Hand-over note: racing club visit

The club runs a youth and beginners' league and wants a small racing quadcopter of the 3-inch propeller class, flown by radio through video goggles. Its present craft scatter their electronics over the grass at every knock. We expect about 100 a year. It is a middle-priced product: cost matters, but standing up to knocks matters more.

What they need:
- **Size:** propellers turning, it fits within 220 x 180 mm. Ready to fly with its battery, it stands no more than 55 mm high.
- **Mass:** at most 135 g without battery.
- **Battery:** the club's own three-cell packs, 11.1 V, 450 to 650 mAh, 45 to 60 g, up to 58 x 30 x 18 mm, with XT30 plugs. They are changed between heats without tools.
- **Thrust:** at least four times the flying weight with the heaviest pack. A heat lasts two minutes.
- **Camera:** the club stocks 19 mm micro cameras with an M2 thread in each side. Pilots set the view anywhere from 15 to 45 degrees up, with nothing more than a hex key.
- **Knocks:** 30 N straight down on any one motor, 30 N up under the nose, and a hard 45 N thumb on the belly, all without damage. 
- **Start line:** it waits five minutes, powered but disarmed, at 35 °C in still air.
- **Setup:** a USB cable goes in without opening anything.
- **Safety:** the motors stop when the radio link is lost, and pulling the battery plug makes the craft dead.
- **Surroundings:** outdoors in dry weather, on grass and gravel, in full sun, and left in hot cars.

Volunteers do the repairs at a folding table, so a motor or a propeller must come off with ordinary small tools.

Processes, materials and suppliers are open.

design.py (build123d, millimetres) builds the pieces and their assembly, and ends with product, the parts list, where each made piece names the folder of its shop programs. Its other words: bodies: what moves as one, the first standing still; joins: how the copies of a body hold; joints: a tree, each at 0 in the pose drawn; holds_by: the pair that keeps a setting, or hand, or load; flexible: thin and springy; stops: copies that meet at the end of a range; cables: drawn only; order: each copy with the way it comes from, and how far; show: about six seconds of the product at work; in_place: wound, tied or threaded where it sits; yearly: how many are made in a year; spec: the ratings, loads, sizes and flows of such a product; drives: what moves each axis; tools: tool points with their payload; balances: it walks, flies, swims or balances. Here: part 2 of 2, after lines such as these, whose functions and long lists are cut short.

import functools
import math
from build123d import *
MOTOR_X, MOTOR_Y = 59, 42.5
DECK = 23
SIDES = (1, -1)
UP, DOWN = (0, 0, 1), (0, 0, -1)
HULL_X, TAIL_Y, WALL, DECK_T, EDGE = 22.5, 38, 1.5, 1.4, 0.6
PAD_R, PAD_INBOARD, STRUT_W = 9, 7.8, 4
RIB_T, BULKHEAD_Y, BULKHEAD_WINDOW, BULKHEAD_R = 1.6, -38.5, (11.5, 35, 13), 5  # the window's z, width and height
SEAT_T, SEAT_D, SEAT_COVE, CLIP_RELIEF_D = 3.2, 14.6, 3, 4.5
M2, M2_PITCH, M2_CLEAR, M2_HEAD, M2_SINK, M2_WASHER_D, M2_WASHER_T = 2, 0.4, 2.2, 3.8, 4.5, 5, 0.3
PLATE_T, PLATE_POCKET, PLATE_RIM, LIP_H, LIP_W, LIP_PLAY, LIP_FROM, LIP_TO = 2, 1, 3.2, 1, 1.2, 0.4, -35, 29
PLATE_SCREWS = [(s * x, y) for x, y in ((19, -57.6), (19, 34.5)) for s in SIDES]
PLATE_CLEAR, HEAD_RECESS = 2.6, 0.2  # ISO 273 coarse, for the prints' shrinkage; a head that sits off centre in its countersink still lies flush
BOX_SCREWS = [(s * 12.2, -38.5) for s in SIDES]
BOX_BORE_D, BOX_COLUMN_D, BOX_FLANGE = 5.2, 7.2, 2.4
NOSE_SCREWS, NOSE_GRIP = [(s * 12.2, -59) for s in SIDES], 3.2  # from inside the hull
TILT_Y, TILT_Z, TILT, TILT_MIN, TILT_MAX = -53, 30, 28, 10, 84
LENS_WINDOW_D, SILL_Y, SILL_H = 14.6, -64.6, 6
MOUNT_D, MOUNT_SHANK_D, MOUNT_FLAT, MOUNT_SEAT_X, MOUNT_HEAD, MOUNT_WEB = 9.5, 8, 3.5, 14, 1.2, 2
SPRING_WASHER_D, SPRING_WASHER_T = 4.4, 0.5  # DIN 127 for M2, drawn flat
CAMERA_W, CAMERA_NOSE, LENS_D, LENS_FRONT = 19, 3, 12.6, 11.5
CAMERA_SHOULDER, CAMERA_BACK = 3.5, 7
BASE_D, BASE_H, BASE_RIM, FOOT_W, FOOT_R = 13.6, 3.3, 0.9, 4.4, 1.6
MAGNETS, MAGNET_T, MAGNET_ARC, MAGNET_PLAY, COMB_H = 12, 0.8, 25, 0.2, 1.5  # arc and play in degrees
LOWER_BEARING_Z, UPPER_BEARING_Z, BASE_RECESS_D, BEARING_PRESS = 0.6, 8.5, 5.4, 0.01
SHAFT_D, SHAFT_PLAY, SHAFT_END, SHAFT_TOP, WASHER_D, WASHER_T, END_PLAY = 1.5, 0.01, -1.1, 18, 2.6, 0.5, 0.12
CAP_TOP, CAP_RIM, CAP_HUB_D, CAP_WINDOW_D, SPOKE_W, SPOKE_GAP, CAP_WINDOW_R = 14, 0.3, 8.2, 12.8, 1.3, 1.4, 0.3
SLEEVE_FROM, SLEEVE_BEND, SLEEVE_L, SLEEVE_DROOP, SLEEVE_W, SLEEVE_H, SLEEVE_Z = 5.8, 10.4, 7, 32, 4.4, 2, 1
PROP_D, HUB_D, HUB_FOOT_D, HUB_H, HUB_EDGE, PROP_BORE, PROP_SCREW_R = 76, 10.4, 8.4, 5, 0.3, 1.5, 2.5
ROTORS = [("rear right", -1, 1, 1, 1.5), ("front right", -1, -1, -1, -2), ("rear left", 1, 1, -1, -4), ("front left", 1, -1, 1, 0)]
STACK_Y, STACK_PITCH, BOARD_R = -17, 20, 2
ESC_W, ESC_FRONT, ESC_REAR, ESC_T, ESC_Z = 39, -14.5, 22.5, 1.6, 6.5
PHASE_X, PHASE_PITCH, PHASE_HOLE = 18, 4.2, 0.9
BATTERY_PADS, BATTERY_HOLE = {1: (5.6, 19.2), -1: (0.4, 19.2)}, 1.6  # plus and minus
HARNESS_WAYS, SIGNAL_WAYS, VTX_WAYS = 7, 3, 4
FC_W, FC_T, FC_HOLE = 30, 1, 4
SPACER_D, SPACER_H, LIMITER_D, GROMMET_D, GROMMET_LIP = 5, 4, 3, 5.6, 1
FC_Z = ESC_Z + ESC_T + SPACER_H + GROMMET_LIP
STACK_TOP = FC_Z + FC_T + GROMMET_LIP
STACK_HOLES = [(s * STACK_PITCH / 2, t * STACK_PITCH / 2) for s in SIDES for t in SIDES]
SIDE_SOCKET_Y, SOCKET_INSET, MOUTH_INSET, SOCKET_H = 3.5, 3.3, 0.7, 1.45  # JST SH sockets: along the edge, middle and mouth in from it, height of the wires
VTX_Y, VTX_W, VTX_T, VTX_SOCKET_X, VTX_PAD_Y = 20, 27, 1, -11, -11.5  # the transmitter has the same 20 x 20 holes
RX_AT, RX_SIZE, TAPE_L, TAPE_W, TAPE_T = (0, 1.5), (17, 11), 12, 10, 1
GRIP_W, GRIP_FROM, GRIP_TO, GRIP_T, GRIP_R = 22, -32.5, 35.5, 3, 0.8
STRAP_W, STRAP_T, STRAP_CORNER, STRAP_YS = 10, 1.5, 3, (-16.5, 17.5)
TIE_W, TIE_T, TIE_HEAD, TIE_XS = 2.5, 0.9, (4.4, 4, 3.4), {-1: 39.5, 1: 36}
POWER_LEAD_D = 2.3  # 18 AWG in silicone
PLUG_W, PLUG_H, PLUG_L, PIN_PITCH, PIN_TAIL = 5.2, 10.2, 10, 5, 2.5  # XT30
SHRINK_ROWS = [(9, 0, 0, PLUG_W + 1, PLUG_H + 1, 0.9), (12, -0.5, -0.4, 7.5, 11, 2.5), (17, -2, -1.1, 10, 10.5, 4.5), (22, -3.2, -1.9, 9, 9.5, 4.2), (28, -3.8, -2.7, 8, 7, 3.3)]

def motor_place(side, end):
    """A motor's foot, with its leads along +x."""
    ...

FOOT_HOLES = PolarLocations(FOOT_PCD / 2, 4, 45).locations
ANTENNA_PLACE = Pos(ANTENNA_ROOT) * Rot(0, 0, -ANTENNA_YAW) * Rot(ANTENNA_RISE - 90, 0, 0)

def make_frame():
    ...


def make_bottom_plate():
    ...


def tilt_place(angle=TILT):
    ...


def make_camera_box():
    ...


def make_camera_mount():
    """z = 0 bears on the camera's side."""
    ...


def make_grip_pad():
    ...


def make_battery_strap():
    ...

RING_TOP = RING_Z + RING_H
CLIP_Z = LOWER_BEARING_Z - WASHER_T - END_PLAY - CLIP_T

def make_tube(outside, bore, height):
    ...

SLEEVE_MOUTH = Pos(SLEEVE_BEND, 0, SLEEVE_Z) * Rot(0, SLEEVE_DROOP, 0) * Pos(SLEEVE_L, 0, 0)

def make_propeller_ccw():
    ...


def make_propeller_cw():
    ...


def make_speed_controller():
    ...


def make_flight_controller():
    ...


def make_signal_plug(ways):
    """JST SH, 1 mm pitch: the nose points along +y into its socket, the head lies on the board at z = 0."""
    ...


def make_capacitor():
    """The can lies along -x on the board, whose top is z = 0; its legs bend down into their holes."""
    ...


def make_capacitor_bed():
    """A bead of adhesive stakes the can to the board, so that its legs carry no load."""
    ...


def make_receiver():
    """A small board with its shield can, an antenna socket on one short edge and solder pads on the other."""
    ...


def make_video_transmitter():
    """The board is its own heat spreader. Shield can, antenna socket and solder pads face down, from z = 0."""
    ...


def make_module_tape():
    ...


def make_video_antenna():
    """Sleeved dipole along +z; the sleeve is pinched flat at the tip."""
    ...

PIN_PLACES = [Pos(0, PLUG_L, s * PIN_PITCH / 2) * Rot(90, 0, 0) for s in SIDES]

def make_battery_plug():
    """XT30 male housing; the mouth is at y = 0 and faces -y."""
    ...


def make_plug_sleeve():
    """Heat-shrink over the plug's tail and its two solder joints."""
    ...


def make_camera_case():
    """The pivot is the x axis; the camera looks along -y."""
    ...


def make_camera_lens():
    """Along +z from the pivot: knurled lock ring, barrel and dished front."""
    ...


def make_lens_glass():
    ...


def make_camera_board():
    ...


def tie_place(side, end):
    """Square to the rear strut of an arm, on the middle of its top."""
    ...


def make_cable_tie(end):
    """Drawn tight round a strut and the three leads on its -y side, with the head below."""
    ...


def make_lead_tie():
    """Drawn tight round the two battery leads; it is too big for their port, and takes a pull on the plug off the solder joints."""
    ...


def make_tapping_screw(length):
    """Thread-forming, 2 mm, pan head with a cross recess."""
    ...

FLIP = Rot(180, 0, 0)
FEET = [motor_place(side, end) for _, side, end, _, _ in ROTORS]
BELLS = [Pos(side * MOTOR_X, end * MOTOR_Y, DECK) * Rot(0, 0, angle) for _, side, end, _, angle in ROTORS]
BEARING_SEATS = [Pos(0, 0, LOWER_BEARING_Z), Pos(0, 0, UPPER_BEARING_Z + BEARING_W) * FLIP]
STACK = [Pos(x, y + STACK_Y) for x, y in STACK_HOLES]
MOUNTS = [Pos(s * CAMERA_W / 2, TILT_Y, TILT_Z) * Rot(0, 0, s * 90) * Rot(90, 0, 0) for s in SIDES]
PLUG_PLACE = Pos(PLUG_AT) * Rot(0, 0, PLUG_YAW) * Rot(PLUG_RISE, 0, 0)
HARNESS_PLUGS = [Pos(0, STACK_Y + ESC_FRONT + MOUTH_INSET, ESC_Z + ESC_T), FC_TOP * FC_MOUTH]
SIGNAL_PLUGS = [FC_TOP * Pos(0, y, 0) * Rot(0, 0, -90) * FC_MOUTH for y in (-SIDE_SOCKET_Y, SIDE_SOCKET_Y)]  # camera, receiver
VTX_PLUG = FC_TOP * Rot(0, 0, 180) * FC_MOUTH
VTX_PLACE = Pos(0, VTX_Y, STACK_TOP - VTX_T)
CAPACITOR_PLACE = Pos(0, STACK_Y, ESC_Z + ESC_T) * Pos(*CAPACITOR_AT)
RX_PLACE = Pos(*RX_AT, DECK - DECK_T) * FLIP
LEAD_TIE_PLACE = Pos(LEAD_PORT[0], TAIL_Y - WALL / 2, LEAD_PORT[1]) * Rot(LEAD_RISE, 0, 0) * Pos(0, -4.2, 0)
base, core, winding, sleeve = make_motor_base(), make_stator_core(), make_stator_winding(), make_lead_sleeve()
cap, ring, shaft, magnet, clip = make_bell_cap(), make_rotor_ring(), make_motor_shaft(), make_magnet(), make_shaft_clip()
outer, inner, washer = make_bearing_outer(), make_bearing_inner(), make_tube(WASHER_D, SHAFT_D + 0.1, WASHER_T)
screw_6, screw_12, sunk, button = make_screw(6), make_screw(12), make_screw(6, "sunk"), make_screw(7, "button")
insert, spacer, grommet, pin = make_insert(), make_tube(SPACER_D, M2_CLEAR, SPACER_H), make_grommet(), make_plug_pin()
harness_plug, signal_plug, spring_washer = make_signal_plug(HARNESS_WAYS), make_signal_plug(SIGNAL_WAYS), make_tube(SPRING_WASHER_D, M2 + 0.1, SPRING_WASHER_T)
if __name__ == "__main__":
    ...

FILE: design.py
    screw_washer, limiter = make_tube(M2_WASHER_D, M2_CLEAR, M2_WASHER_T), make_tube(LIMITER_D, M2_CLEAR, FC_T + 2 * GROMMET_LIP)
    tapping_6, tapping_8 = make_tapping_screw(6), make_tapping_screw(8)
    mount, strap, front_tie, rear_tie = make_camera_mount(), make_battery_strap(), make_cable_tie(-1), make_cable_tie(1)
    assembly = Compound(children=[
        Location() * make_frame(),  # Frame-1
        Location() * make_bottom_plate(),  # Bottom plate-1
        Location() * make_camera_box(),  # Camera box-1
        *[place * mount for place in MOUNTS],  # Camera mount
        tilt_place() * make_camera_case(),  # Camera case-1
        tilt_place() * Rot(90, 0, 0) * make_camera_lens(),  # Camera lens-1
        tilt_place() * Rot(90, 0, 0) * Pos(0, 0, LENS_FRONT - 1.2) * make_lens_glass(),  # Lens glass-1
        tilt_place() * make_camera_board(),  # Camera board-1
        *[place * Pos(0, 0, MOUNT_WEB) * spring_washer for place in MOUNTS],  # Spring washer
        *[place * Pos(0, 0, MOUNT_WEB + SPRING_WASHER_T) * screw_6 for place in MOUNTS],  # Camera screw
        *[Pos(x, y, DECK + BOX_FLANGE) * screw_6 for x, y in BOX_SCREWS],  # Box screw
        *[Pos(x, y, DECK - NOSE_GRIP) * FLIP * tapping_8 for x, y in NOSE_SCREWS],  # Nose screw
        *[Pos(x, y, HEAD_RECESS) * FLIP * sunk for x, y in PLATE_SCREWS],  # Plate screw
        *[Pos(x, y, PLATE_T) * FLIP * insert for x, y in PLATE_SCREWS],  # Insert
        *[place * Pos(0, 0, STACK_TOP) * FLIP * insert for place in STACK],  # Insert
        *[Pos(x, y, DECK) * insert for x, y in BOX_SCREWS],  # Insert
        *[foot * base for foot in FEET],  # Motor base
        *[foot * core for foot in FEET],  # Stator core
        *[foot * winding for foot in FEET],  # Stator winding
        *[foot * sleeve for foot in FEET],  # Lead sleeve
        *[foot * seat * outer for foot in FEET for seat in BEARING_SEATS],  # Bearing outer ring
        *[bell * seat * inner for bell in BELLS for seat in BEARING_SEATS],  # Bearing inner ring
        *[foot * hole * Pos(0, 0, -SEAT_T) * FLIP * screw_washer for foot in FEET for hole in FOOT_HOLES],  # Motor washer
        *[foot * hole * Pos(0, 0, -SEAT_T - M2_WASHER_T) * FLIP * screw_6 for foot in FEET for hole in FOOT_HOLES],  # Motor screw
        *[bell * shaft for bell in BELLS],  # Motor shaft
        *[bell * cap for bell in BELLS],  # Bell cap
        *[bell * ring for bell in BELLS],  # Rotor ring
        *[bell * Rot(0, 0, k * 360 / MAGNETS) * magnet for bell in BELLS for k in range(MAGNETS)],  # Magnet
        *[bell * Pos(0, 0, LOWER_BEARING_Z - WASHER_T) * washer for bell in BELLS],  # Shaft washer
        *[bell * Pos(0, 0, CLIP_Z) * clip for bell in BELLS],  # Shaft clip
        *[bell * Pos(0, 0, CAP_TOP) * make_propeller_ccw() for bell, rotor in zip(BELLS, ROTORS) if rotor[3] > 0],  # Propeller CCW
        *[bell * Pos(0, 0, CAP_TOP) * make_propeller_cw() for bell, rotor in zip(BELLS, ROTORS) if rotor[3] < 0],  # Propeller CW
        *[bell * Pos(0, s * PROP_SCREW_R, CAP_TOP + HUB_H) * button for bell in BELLS for s in SIDES],  # Propeller screw
        Pos(0, STACK_Y, ESC_Z) * make_speed_controller(),  # Speed controller-1
        CAPACITOR_PLACE * make_capacitor(),  # Capacitor-1
        CAPACITOR_PLACE * make_capacitor_bed(),  # Capacitor bed-1
        Pos(0, STACK_Y, FC_Z) * make_flight_controller(),  # Flight controller-1
        *[place * Pos(0, 0, FC_Z) * grommet for place in STACK],  # Grommet
        *[place * Pos(0, 0, FC_Z - GROMMET_LIP) * limiter for place in STACK],  # Grommet sleeve
        *[place * Pos(0, 0, ESC_Z + ESC_T) * spacer for place in STACK],  # Stack spacer
        *[place * Pos(0, 0, ESC_Z) * FLIP * screw_washer for place in STACK],  # Stack washer
        *[place * Pos(0, 0, ESC_Z - M2_WASHER_T) * FLIP * screw_12 for place in STACK],  # Stack screw
        *[place * harness_plug for place in HARNESS_PLUGS],  # Harness plug
        *[place * signal_plug for place in SIGNAL_PLUGS],  # Signal plug
        VTX_PLUG * make_signal_plug(VTX_WAYS),  # Transmitter plug-1
        VTX_PLACE * make_video_transmitter(),  # Video transmitter-1
        *[VTX_PLACE * Pos(x, y) * FLIP * tapping_6 for x, y in STACK_HOLES],  # Transmitter screw
        RX_PLACE * make_module_tape(),  # Module tape-1
        RX_PLACE * Pos(0, 0, TAPE_T) * make_receiver(),  # Receiver-1
        ANTENNA_PLACE * make_video_antenna(),  # Video antenna-1
        Pos(0, (GRIP_FROM + GRIP_TO) / 2, DECK) * make_grip_pad(),  # Grip pad-1
        *[Pos(0, y, 0) * strap for y in STRAP_YS],  # Battery strap
        PLUG_PLACE * make_battery_plug(),  # Battery plug-1
        *[PLUG_PLACE * place * pin for place in PIN_PLACES],  # Plug pin
        PLUG_PLACE * make_plug_sleeve(),  # Plug sleeve-1
        LEAD_TIE_PLACE * make_lead_tie(),  # Lead tie-1
        *[tie_place(s, -1) * front_tie for s in SIDES],  # Front cable tie
        *[tie_place(s, 1) * rear_tie for s in SIDES],  # Rear cable tie
    ])


# ---------------------------------------------------------------- wiring

def lead(d, finish, points, start, end, last="frame"):
    """A cable through points; between its two end directions it follows its neighbours."""
    points = [Vector(p) for p in points]
    ways = [Vector(start), *((b - p).normalized() + (p - a).normalized() for a, p, b in zip(points, points[1:], points[2:])), Vector(end)]
    bodies = ["frame"] * (len(points) - 1) + [last]
    return {"d": d, "finish": finish, "through": [[body, [round(v, 2) for v in p], [round(v, 3) for v in way.normalized()]] for body, p, way in zip(bodies, points, ways)]}


def spot(place, *point):
    return (place * Pos(*point)).position


def heading(place, *way):
    return spot(place, *way) - place.position


def phase_lead(side, end, k):
    """Out of the sleeve, through the tie, along the strut, through the hull's port and under the speed controller to its pad; k is -1, 0 or 1."""
    foot, tie, pitch = motor_place(1, end), tie_place(1, end), 1.2
    pad_y, lane = STACK_Y + end * (1.5 - k) * PHASE_PITCH, PHASE_X + 0.6 + k * pitch
    bundle = lambda x: spot(tie, x, -STRUT_W / 2 - 1.4 - 0.7 * k, k * 0.95 - 5.8)
    inside = {-1: [(29, -40.6, 16.4 + k * pitch), (HULL_X - 0.5, -44.4, 14 + k * pitch), (15.6, -43.4, 11.6 + k * pitch), (13 + k * pitch, BULKHEAD_Y, 8.6), (lane - 2, -33.4, 5.2)],
              1: [(29, 32.6, 16.4 + k * pitch), (HULL_X - 0.5, 26.4, 13.5 + k * pitch), (lane, 19, 8.4), (lane, 9, 4.9)]}[end]
    points = [spot(foot, SLEEVE_FROM + 1, k * pitch, SLEEVE_Z), spot(foot, SLEEVE_BEND - 0.5, k * pitch, SLEEVE_Z - 0.05), spot(foot * SLEEVE_MOUTH, -4, k * pitch, 0),
              spot(foot * SLEEVE_MOUTH, 0, k * pitch, 0), *([spot(tie, 3.6 - 0.6 * k, -6.4 - 0.8 * k, 0.6 * k - 5.4)] if end > 0 else []), bundle(-0.5), *inside,
              *([(lane, pad_y + end * 4.6, 4.8)] if (end, k) != (-1, -1) else []), (PHASE_X, pad_y, ESC_Z - 0.4)]
    mirrored = lambda p: (side * Vector(p).X, Vector(p).Y, Vector(p).Z)
    return lead(1.1, "black rubber", [mirrored(p) for p in points], mirrored(heading(foot, 1, 0, 0)), (0, -end, 0.4))


def battery_lead(side, finish, inside, outside):
    """From its pad under the speed controller's tail, through the port and over the deck to the plug."""
    pad = (BATTERY_PADS[side][0], STACK_Y + BATTERY_PADS[side][1], ESC_Z - POWER_LEAD_D / 2)
    sleeved = [spot(PLUG_PLACE, x - side * across, y, z + side * up) for (y, x, z, *_), across, up in ((SHRINK_ROWS[4], 1.4, 0.3), (SHRINK_ROWS[3], 1, 1.2))]
    tied = [spot(LEAD_TIE_PLACE, side * POWER_LEAD_D / 2, y, 0) for y in (-TIE_W / 2, 3.4)]
    return lead(POWER_LEAD_D, finish, [pad, *inside, *tied, *outside, *sleeved, spot(PLUG_PLACE, 0, PLUG_L + PIN_TAIL, side * PIN_PITCH / 2)], (0, 1, 0), heading(PLUG_PLACE, 0, -1, 0))


def signal_lead(plug, ways, pin, points, end, last="frame"):
    """One wire, from its pin of a plug: 1 is plus, 2 minus, the others are signals."""
    colour = {1: "red", 2: "black"}.get(pin, "yellow" if ways != HARNESS_WAYS and pin == 3 else "white")
    return lead(0.7, f"{colour} plastic", [spot(plug, pin - (ways + 1) / 2, -1, SOCKET_H), *points], heading(plug, 0, -1, 0), end, last)


TILTED = tilt_place()

# Rails:
#   11.1 V, 7 A in a hover, 30 A at full throttle: three-cell pack, keyed XT30 plug, red and black 18 AWG leads, shunt, speed controller (capacitor and surge diode on its tail).
#     This rail still lacks the fuse that its plus lead needs beside the plug; the craft is not released without it. The flight controller measures its voltage and current, holds the throttle back to 30 A in a burst and to 15 A or less after it, and warns of a low pack.
#   11.1 V, 0.1 A: filtered, for the four gate drivers.
#   11.1 V, 0.4 A: 1.5 A fuse on the speed controller, seven-way harness, flight controller.
#   5 V, 0.5 A: step-down converter on the flight controller; it feeds camera, video transmitter and receiver.
#   3.3 V, 0.1 A: one regulator on each board, for the processors, the current amplifier, the gyroscope and the overlay chip.
# Motors 1 to 4: channels 1 to 4 of the speed controller, rated 12 A and drawing 7.5 A at full throttle, three leads each; the bridges brake them, and their idle phase is sensed.
#   Each channel ramps its duty with the motor's speed and cuts a stalled one; its 60 A switches bear the 27 A of a blocked propeller until then.
#   As usual in this class the motor and battery leads are soldered, not plugged: all to the board's underside, which lies open until the plate goes on.
#   The motors' leads still lack the plug connectors that they need, so that a motor comes off without a soldering iron.
# Throttle signals and the current reading: five wires of the harness. Camera and receiver: a three-way lead each to a keyed socket on the flight controller.
#   The camera's lead hangs in a loop under it, long enough for the whole tilt.
#   The transmitter's fourth wire sets its power: 25 mW (0.5 W of heat) while disarmed, 200 mW (1.3 W) only in the rotors' draught.
# Stop: the radio's arming switch or loss of signal cuts the drives; pulling the XT30 isolates the craft.
cables = [
    *[phase_lead(side, end, k) for _, side, end, _, _ in ROTORS for k in (-1, 0, 1)],
    battery_lead(1, "#e0452e plastic", [(6.2, 9, 5.4), (6.6, 17, 5.7), (4.6, 26, 5.5)], [(3.5, 40, 15.4), (0.3, 39.6, 23), (-0.9, 36.8, 29.6), (-1.8, 31.6, 36.4), (-5.4, 23.5, 39.4)]),
    battery_lead(-1, "black rubber", [(0.4, 9, 5.4), (1.6, 26, 5.5)], [(1.4, 41.7, 14.8), (2.6, 42.2, 21.4), (2.2, 37.6, 27.6), (0.6, 31.6, 32.8), (-3.4, 24, 36.4)]),
    *[signal_lead(HARNESS_PLUGS[0], HARNESS_WAYS, pin, [(pin - 4, STACK_Y - 19.5, 12), spot(HARNESS_PLUGS[1], pin - 4, -1, SOCKET_H)], (0, 1, 0)) for pin in range(1, HARNESS_WAYS + 1)],
    *[signal_lead(SIGNAL_PLUGS[0], SIGNAL_WAYS, 2 - k, [(-18.8, STACK_Y - 9, 17.4 + 0.8 * k), (-15.5, -33, 15.4 + 0.8 * k), (-10.6, BULKHEAD_Y, 13 + 0.8 * k), (-7, -44, 8.6 + 0.8 * k), (k - 2, -48, 8),
                                                        (k, -44, 12), (k, -41.4, 17), spot(TILTED, k, CAMERA_BACK + 3.9, -4)], heading(TILTED, 0, -1, 0), "camera") for k in (-1, 0, 1)],
    *[signal_lead(SIGNAL_PLUGS[1], SIGNAL_WAYS, 2 - k, [(-19.3, STACK_Y + 8.5, 15.4 + 0.8 * k), (-16.4, -1.6, 16.2 + 0.8 * k), (-11.5, RX_AT[1] - 2 * k, 16.6),
                                                        spot(RX_PLACE, 1.5 - RX_SIZE[0] / 2, 2 * k, TAPE_T + 1.4)], (1, 0, 1)) for k in (-1, 0, 1)],
    *[signal_lead(VTX_PLUG, VTX_WAYS, pin, [(1.4 * (2.5 - pin), 1.6, 14), (1.8 * (2.5 - pin), 5.2, 12), spot(VTX_PLACE, 2 * (2.5 - pin), VTX_PAD_Y, -0.4)], (0, 1, 0.6)) for pin in range(1, VTX_WAYS + 1)],
    lead(1.13, "dark grey rubber", [spot(VTX_PLACE, VTX_SOCKET_X, 0, -1.4), (-15.6, 19, 12), (-18.4, 15.6, 14.4), (-15, 13.2, 17), (-10.4, 16, 17.4), (-7, 23, 17.4), (-6.8, 29, 17.4), spot(ANTENNA_PLACE, 0, 0, -5.5)],
         (-1, 0, -0.1), heading(ANTENNA_PLACE, 0, 0, 1)),
    lead(0.6, "dark grey rubber", [spot(RX_PLACE, RX_SIZE[0] / 2 - 1.7, 0, TAPE_T + 2.6), (13, 0.4, 17.6), (19.6, -6, 19.6), (20, -17, 20), (18.6, -29, 19.4), (13.6, BULKHEAD_Y, 15), (15.6, -46.4, 15), (22, -48.6, 14),
                                   (28, -45.6, 15), (36, -39.6, 15.4), (42.5, -38.2, 15.2)], (1, 0, -0.5), (1, 0, 0)),
]

# ---------------------------------------------------------------- product

def copies(name, count, first=1):
    return [f"{name}-{first + k}" for k in range(count)]


def of_motor(name, m, count=1):
    return copies(name, count, m * count + 1)


def thread(male, start, end):
    return {"male": male, "d": M2, "pitch": M2_PITCH, "from": list(start), "to": list(end)}


def put(names, way, travel):
    return {"put": names, "from": list(way), "travel": travel}


PROPELLERS = [f"Propeller {'CCW' if rotor[3] > 0 else 'CW'}-{[r[3] for r in ROTORS[:m + 1]].count(rotor[3])}" for m, rotor in enumerate(ROTORS)]
CAMERA = ["Camera case-1", "Camera lens-1", "Lens glass-1", "Camera board-1"]
PLUG = ["Battery plug-1", *copies("Plug pin", 2)]
TIES = copies("Front cable tie", 2) + copies("Rear cable tie", 2)
CAMERA_UNIT = "FPV micro camera 19 x 19, 600 TVL, 5 V 0.5 W"
MOTOR_UNIT = "brushless outrunner motor 1106, 9 slots, 12 poles, 4500 rpm/V, 11.1 V 9 A peak, balanced"
PROPELLER_UNIT = "two-blade propeller 3020, T-mount, balanced"
PLUG_UNIT = "XT30 battery plug, 15 A steady, 30 A peak"
PRINT_BLACK, ANODISED = "#232427 plastic", "#8e2a94 anodised aluminium"
STATOR_PARTS = {"Motor base": 1, "Stator core": 1, "Stator winding": 1, "Lead sleeve": 1, "Bearing outer ring": 2}
BELL_PARTS = {"Bell cap": 1, "Rotor ring": 1, "Motor shaft": 1, "Magnet": MAGNETS, "Bearing inner ring": 2, "Shaft washer": 1, "Shaft clip": 1}


def motor_copies(m, parts):
    return [copy for name, count in parts.items() for copy in of_motor(name, m, count)]


product = {
    "name": "Printed 3-inch FPV racing quadcopter",
    "yearly": 100,
    "pieces": {
        "Frame": {"folder": "frame", "material": "ASA", "finish": PRINT_BLACK},
        "Bottom plate": {"folder": "bottom_plate", "material": "ASA", "finish": PRINT_BLACK},
        "Camera box": {"folder": "camera_box", "material": "ASA", "finish": PRINT_BLACK},
        "Camera mount": {"folder": "camera_mount", "material": "PETG", "finish": "#7a2470 plastic"},
        "Speed controller": {"folder": "speed_controller", "material": "FR4", "finish": "black plastic"},
        "Flight controller": {"folder": "flight_controller", "material": "FR4", "finish": "black plastic"},
        "Grip pad": {"folder": "grip_pad", "material": "foam", "finish": "#3c3c3e foam"},
        "Battery strap": {"folder": "battery_strap", "material": "fabric", "finish": "#202127 fabric"},
        "Propeller CCW": {"bought": f"{PROPELLER_UNIT}, anticlockwise", "material": "PC", "finish": "#17171a plastic", "grams": 0.85},
        "Propeller CW": {"bought": f"{PROPELLER_UNIT}, clockwise", "material": "PC", "finish": "#17171a plastic", "grams": 0.85},
        "Motor base": {"bought": MOTOR_UNIT, "material": "aluminium 6061-T6", "finish": ANODISED, "grams": 0.8,
                       "threads": [thread(False, hole.position, hole.position + (0, 0, BASE_H)) for hole in FOOT_HOLES]},
        "Bell cap": {"bought": MOTOR_UNIT, "material": "aluminium 6061-T6", "finish": ANODISED, "grams": 0.5,
                     "threads": [thread(False, (0, s * PROP_SCREW_R, CAP_TOP), (0, s * PROP_SCREW_R, RING_TOP)) for s in SIDES]},
        "Rotor ring": {"bought": MOTOR_UNIT, "material": "free-cutting steel 11SMnPb30", "finish": "blackened steel", "grams": 1.3},
        "Motor shaft": {"bought": MOTOR_UNIT, "material": "stainless steel 420", "finish": "stainless steel", "grams": 0.26},
        "Stator core": {"bought": MOTOR_UNIT, "material": "electrical steel M270-35A", "finish": "steel", "grams": 1.9},
        "Stator winding": {"bought": MOTOR_UNIT, "material": "copper", "finish": "copper", "grams": 1},
        "Magnet": {"bought": MOTOR_UNIT, "material": "neodymium", "finish": "nickel", "grams": 0.095},
        "Bearing outer ring": {"bought": MOTOR_UNIT, "material": "bearing steel 100Cr6", "finish": "steel", "grams": 0.12},
        "Bearing inner ring": {"bought": MOTOR_UNIT, "material": "bearing steel 100Cr6", "finish": "steel", "grams": 0.04},
        "Shaft washer": {"bought": MOTOR_UNIT, "material": "brass C260", "finish": "brass", "grams": 0.014},
        "Shaft clip": {"bought": MOTOR_UNIT, "material": "spring steel", "finish": "blackened steel", "grams": 0.012},
        "Lead sleeve": {"bought": MOTOR_UNIT, "material": "rubber", "finish": "#3a3a40 rubber", "grams": 0.06},
        "Camera case": {"bought": CAMERA_UNIT, "material": "ABS", "finish": "#ff6a10 plastic", "grams": 2,
                        "threads": [thread(False, (s * CAMERA_W / 2, 0, 0), (s * (CAMERA_W / 2 - 4), 0, 0)) for s in SIDES]},  # in brass inserts
        "Camera lens": {"bought": CAMERA_UNIT, "material": "aluminium 6061-T6", "finish": "#2a2a2c paint", "grams": 2},
        "Lens glass": {"bought": CAMERA_UNIT, "material": "glass", "finish": "clear", "grams": 0.012},
        "Camera board": {"bought": CAMERA_UNIT, "material": "FR4", "finish": "black plastic", "grams": 1.5},
        "Video transmitter": {"bought": "video transmitter board 27 x 27, 5.8 GHz 25 to 200 mW set by wire, 5 V 1.5 W", "material": "FR4", "finish": "#b8281e plastic", "grams": 2.8},
        "Receiver": {"bought": "radio receiver module 2.4 GHz, 5 V 0.2 W", "material": "FR4", "finish": "#1d2f55 plastic", "grams": 1.6},
        "Module tape": {"bought": "double-sided foam tape 12 x 10 x 1", "material": "foam", "finish": "dark grey foam", "grams": 0.07},
        "Video antenna": {"bought": "sleeved dipole antenna 5.8 GHz, U.FL", "material": "PVC", "finish": "#2c2c30 plastic", "grams": 1.2},
        "Capacitor": {"bought": "electrolytic capacitor 150 uF 25 V, 6.3 x 11", "material": "aluminium 1050-H14", "finish": "black plastic", "grams": 0.6},
        "Capacitor bed": {"bought": "elastic staking adhesive, one bead", "material": "rubber", "finish": "white rubber", "grams": 0.06},
        "Battery plug": {"bought": PLUG_UNIT, "material": "PA6", "finish": "#f2b01e plastic", "grams": 0.4},
        "Plug pin": {"bought": PLUG_UNIT, "material": "brass C360", "finish": "gold", "grams": 0.24},
        "Plug sleeve": {"bought": "adhesive-lined heat-shrink sleeve 12 mm", "material": "rubber", "finish": "#2a292b rubber", "grams": 0.6},
        "Front cable tie": {"bought": "cable tie 2.5 x 100", "material": "PA6", "finish": "#dcdcd8 plastic", "grams": 0.13, "flexible": True},
        "Rear cable tie": {"bought": "cable tie 2.5 x 100", "material": "PA6", "finish": "#dcdcd8 plastic", "grams": 0.13, "flexible": True},
        "Lead tie": {"bought": "cable tie 2.5 x 100", "material": "PA6", "finish": "#dcdcd8 plastic", "grams": 0.08},
        "Harness plug": {"bought": "JST SH plug, 7 ways", "material": "PA6", "finish": "white plastic", "grams": 0.07},
        "Transmitter plug": {"bought": "JST SH plug, 4 ways", "material": "PA6", "finish": "white plastic", "grams": 0.05},
        "Signal plug": {"bought": "JST SH plug, 3 ways", "material": "PA6", "finish": "white plastic", "grams": 0.04},
        "Grommet": {"bought": "silicone grommet M3 for a 4 mm hole, 3.5 high", "material": "silicone", "finish": "#3060c0 rubber", "grams": 0.05},
        "Grommet sleeve": {"bought": "aluminium spacer 2.2 x 3 x 3", "material": "aluminium 6061-T6", "finish": "aluminium", "grams": 0.026},
        "Stack spacer": {"bought": "nylon spacer 2.2 x 5 x 4", "material": "PA6", "finish": "black plastic", "grams": 0.07},
        "Insert": {"bought": "INSERT M2x4"},
        # All machine screws but the camera's, which have spring washers, carry a nylon locking patch
        "Motor screw": {"bought": "ISO4762 M2x6", "finish": "blackened steel"},
        "Motor washer": {"bought": "ISO7089 M2", "finish": "blackened steel"},
        "Box screw": {"bought": "ISO4762 M2x6", "finish": "blackened steel"},
        "Camera screw": {"bought": "ISO4762 M2x6", "finish": "blackened steel"},
        "Spring washer": {"bought": "spring lock washer DIN 127 M2", "material": "spring steel", "finish": "blackened steel", "grams": 0.04},
        "Stack screw": {"bought": "ISO4762 M2x12", "finish": "blackened steel"},
        "Stack washer": {"bought": "NYLON M2"},
        "Nose screw": {"bought": "TAPPING 2x8", "finish": "blackened steel"},
        "Transmitter screw": {"bought": "TAPPING 2x6", "finish": "blackened steel"},
        "Plate screw": {"bought": "ISO10642 M2x6", "finish": "blackened steel"},
        "Propeller screw": {"bought": "button head socket screw M2 x 7 with locking patch", "material": "bolt steel 23MnB4", "finish": "blackened steel", "grams": 0.2, "threads": [thread(True, (0, 0, 0), (0, 0, -7))]},
    },
    "bodies": {
        "frame": ["Frame-1"],
        **{f"rotor {m + 1}": [PROPELLERS[m], *motor_copies(m, BELL_PARTS), *of_motor("Propeller screw", m, 2)] for m in range(4)},
        "camera": CAMERA + copies("Camera screw", 2),
    },
    "joins": [
        *[[insert, "Frame-1", "press"] for insert in copies("Insert", 10)],  # knurled, and melted in with a hot tip
        # Soft mounts would simply push in. These hard ones are bonded with the camera clamped between them, which takes up the prints' scatter
        *[[mount, "Camera box-1", "glue"] for mount in copies("Camera mount", 2)],
        *[[tie, "Frame-1", "tie"] for tie in TIES],
        *[[strap, "Frame-1", "tie"] for strap in copies("Battery strap", 2)],  # each closes on itself by hook and loop, at any length
        ["Grip pad-1", "Frame-1", "glue"], ["Video antenna-1", "Frame-1", "glue"], ["Capacitor-1", "Speed controller-1", "solder"],
        ["Capacitor bed-1", "Speed controller-1", "glue"], ["Capacitor-1", "Capacitor bed-1", "glue"],
        ["Module tape-1", "Frame-1", "glue"], ["Receiver-1", "Module tape-1", "glue"],
        ["Plug sleeve-1", "Battery plug-1", "glue"], *[[pin, "Battery plug-1", "press"] for pin in copies("Plug pin", 2)],
    ],
    "joints": [
        *[{"name": f"{name} rotor", "type": "hinge", "on": "frame", "moves": f"rotor {m + 1}", "at": [side * MOTOR_X, end * MOTOR_Y, DECK + UPPER_BEARING_Z], "axis": [0, 0, 1]}
          for m, (name, side, end, _, _) in enumerate(ROTORS)],
        {"name": "camera tilt", "type": "hinge", "on": "frame", "moves": "camera", "at": [0, TILT_Y, TILT_Z], "axis": [-1, 0, 0], "range": [TILT_MIN - TILT, TILT_MAX - TILT],
         "holds_by": ["Camera case-1", "Camera mount-1"]},
    ],
    "stops": [{"joint": "camera tilt", "at": angle - TILT, "between": ["Camera lens-1", "Camera box-1"]} for angle in (TILT_MIN, TILT_MAX)],
    # 4500 rpm/V gives 2.1 mN m an ampere, and 0.4 A is lost. A propeller takes 15 mN m at 36,000 rpm and lifts 2.3 N; a hover takes 0.4 N and 3 mN m.
    # The open bell is cooled by its propeller's draught: it loses 3 W in a hover, and bears full throttle for some seconds at a time.
    # The drive is the whole wound stator and the ring of magnets
    "drives": [{"joint": f"{name} rotor", "by": of_motor("Stator core", m) + of_motor("Rotor ring", m), "rated": 0.008, "peak": 0.015, "speed": 216000} for m, (name, *_) in enumerate(ROTORS)],
    "tools": [{"on": "Grip pad-1", "at": [0, 0, DECK + GRIP_T + 9], "payload_kg": 0.055}],  # no tool: the flight battery, strapped on the pad
    "balances": True,  # it flies
    "cables": cables,
    "order": [
        {"put": ["Frame-1"]}, put(copies("Insert", 8), DOWN, 30), put(copies("Insert", 2, 9), UP, 10), put(["Grip pad-1"], UP, 10),
        {"put": copies("Battery strap", 2), "in_place": "threaded"},
        {"group": "camera box", "steps": [
            {"put": ["Camera box-1"]}, {"put": CAMERA, "path": [[0, 2, -1], [0, 0, -30]]},
            *[put([f"{name}-{k + 1}"], (s, 0, 0), 15) for name in ("Camera mount", "Spring washer", "Camera screw") for k, s in enumerate(SIDES)]]},
        put(["@camera box"], UP, 30), put(copies("Box screw", 2), UP, 30), put(copies("Nose screw", 2), DOWN, 30),
        *[step for m in range(4) for step in (put(motor_copies(m, STATOR_PARTS | BELL_PARTS), UP, 20), *[put(of_motor(name, m, 4), DOWN, 15) for name in ("Motor washer", "Motor screw")])],
        put(["Video antenna-1"], heading(ANTENNA_PLACE, 0, 0, 1), 15),
        put(["Module tape-1"], DOWN, 25), put(["Receiver-1"], DOWN, 25), put(["Video transmitter-1"], DOWN, 25), put(copies("Transmitter screw", 4), DOWN, 25),
        {"group": "flight controller", "steps": [{"put": ["Flight controller-1"]}, put(copies("Grommet", 4), UP, 6), put(copies("Grommet sleeve", 4), UP, 6)]},
        put(["@flight controller"], DOWN, 25), {"put": ["Transmitter plug-1"], "path": [[0, 3, 0], [0, 0, -20]]}, put(copies("Stack spacer", 4), DOWN, 20),
        {"group": "speed controller", "steps": [{"put": ["Speed controller-1"]}, put(["Capacitor bed-1"], UP, 10), put(["Capacitor-1"], UP, 10)]},
        put(["@speed controller"], DOWN, 20), put(copies("Stack washer", 4), DOWN, 20), put(copies("Stack screw", 4), DOWN, 25),
        *[{"put": [f"Harness plug-{k}"], "path": [[0, -3, 0], [0, 0, -20]]} for k in (2, 1)], put(copies("Signal plug", 2), (-1, 0, 0), 60),
        {"group": "plug", "steps": [{"put": PLUG}, put(["Plug sleeve-1"], heading(PLUG_PLACE, 0, 1, 0), 15)]},
        put(["@plug"], (0, 1, 0.1), 50),  # its leads go in through the tail's port bare end first; it hangs on them, tucked under the rear strap
        {"put": [*TIES, "Lead tie-1"], "in_place": "tied"},
        put(["Bottom plate-1"], DOWN, 20), put(copies("Plate screw", 4), DOWN, 15),
        put(PROPELLERS, UP, 15), put(copies("Propeller screw", 8), UP, 15),
    ],
    "show": [
        {"move": {"camera tilt": TILT_MIN - TILT}, "seconds": 0.7}, {"move": {"camera tilt": 50 - TILT}, "seconds": 1}, {"move": {"camera tilt": 0}, "seconds": 0.6},
        {"move": {f"{name} rotor": sense * 360 for name, _, _, sense, _ in ROTORS}, "seconds": 1.2, "steady": True},
        {"move": {f"{name} rotor": sense * 2880 for name, _, _, sense, _ in ROTORS}, "seconds": 3, "steady": True},
    ],
    "spec": {
        "grams": 105,
        "volts": 11.1,
        # Full thrust, a knock of 18 g of the flying mass on one motor or under the nose, and a hard pinch of the belly
        "loads": [*[{"on": propeller, "newtons": 2.3, "way": list(UP)} for propeller in PROPELLERS],
                  *[{"on": "Frame-1", "newtons": 30, "way": list(DOWN), "at": [MOTOR_X, end * MOTOR_Y, DECK]} for end in SIDES],
                  {"on": "Camera box-1", "newtons": 30, "way": list(UP), "at": [0, SILL_Y - 6, DECK + 3]},
                  {"on": "Bottom plate-1", "newtons": 45, "way": list(UP), "at": [0, STACK_Y, 0]}],
    },
}
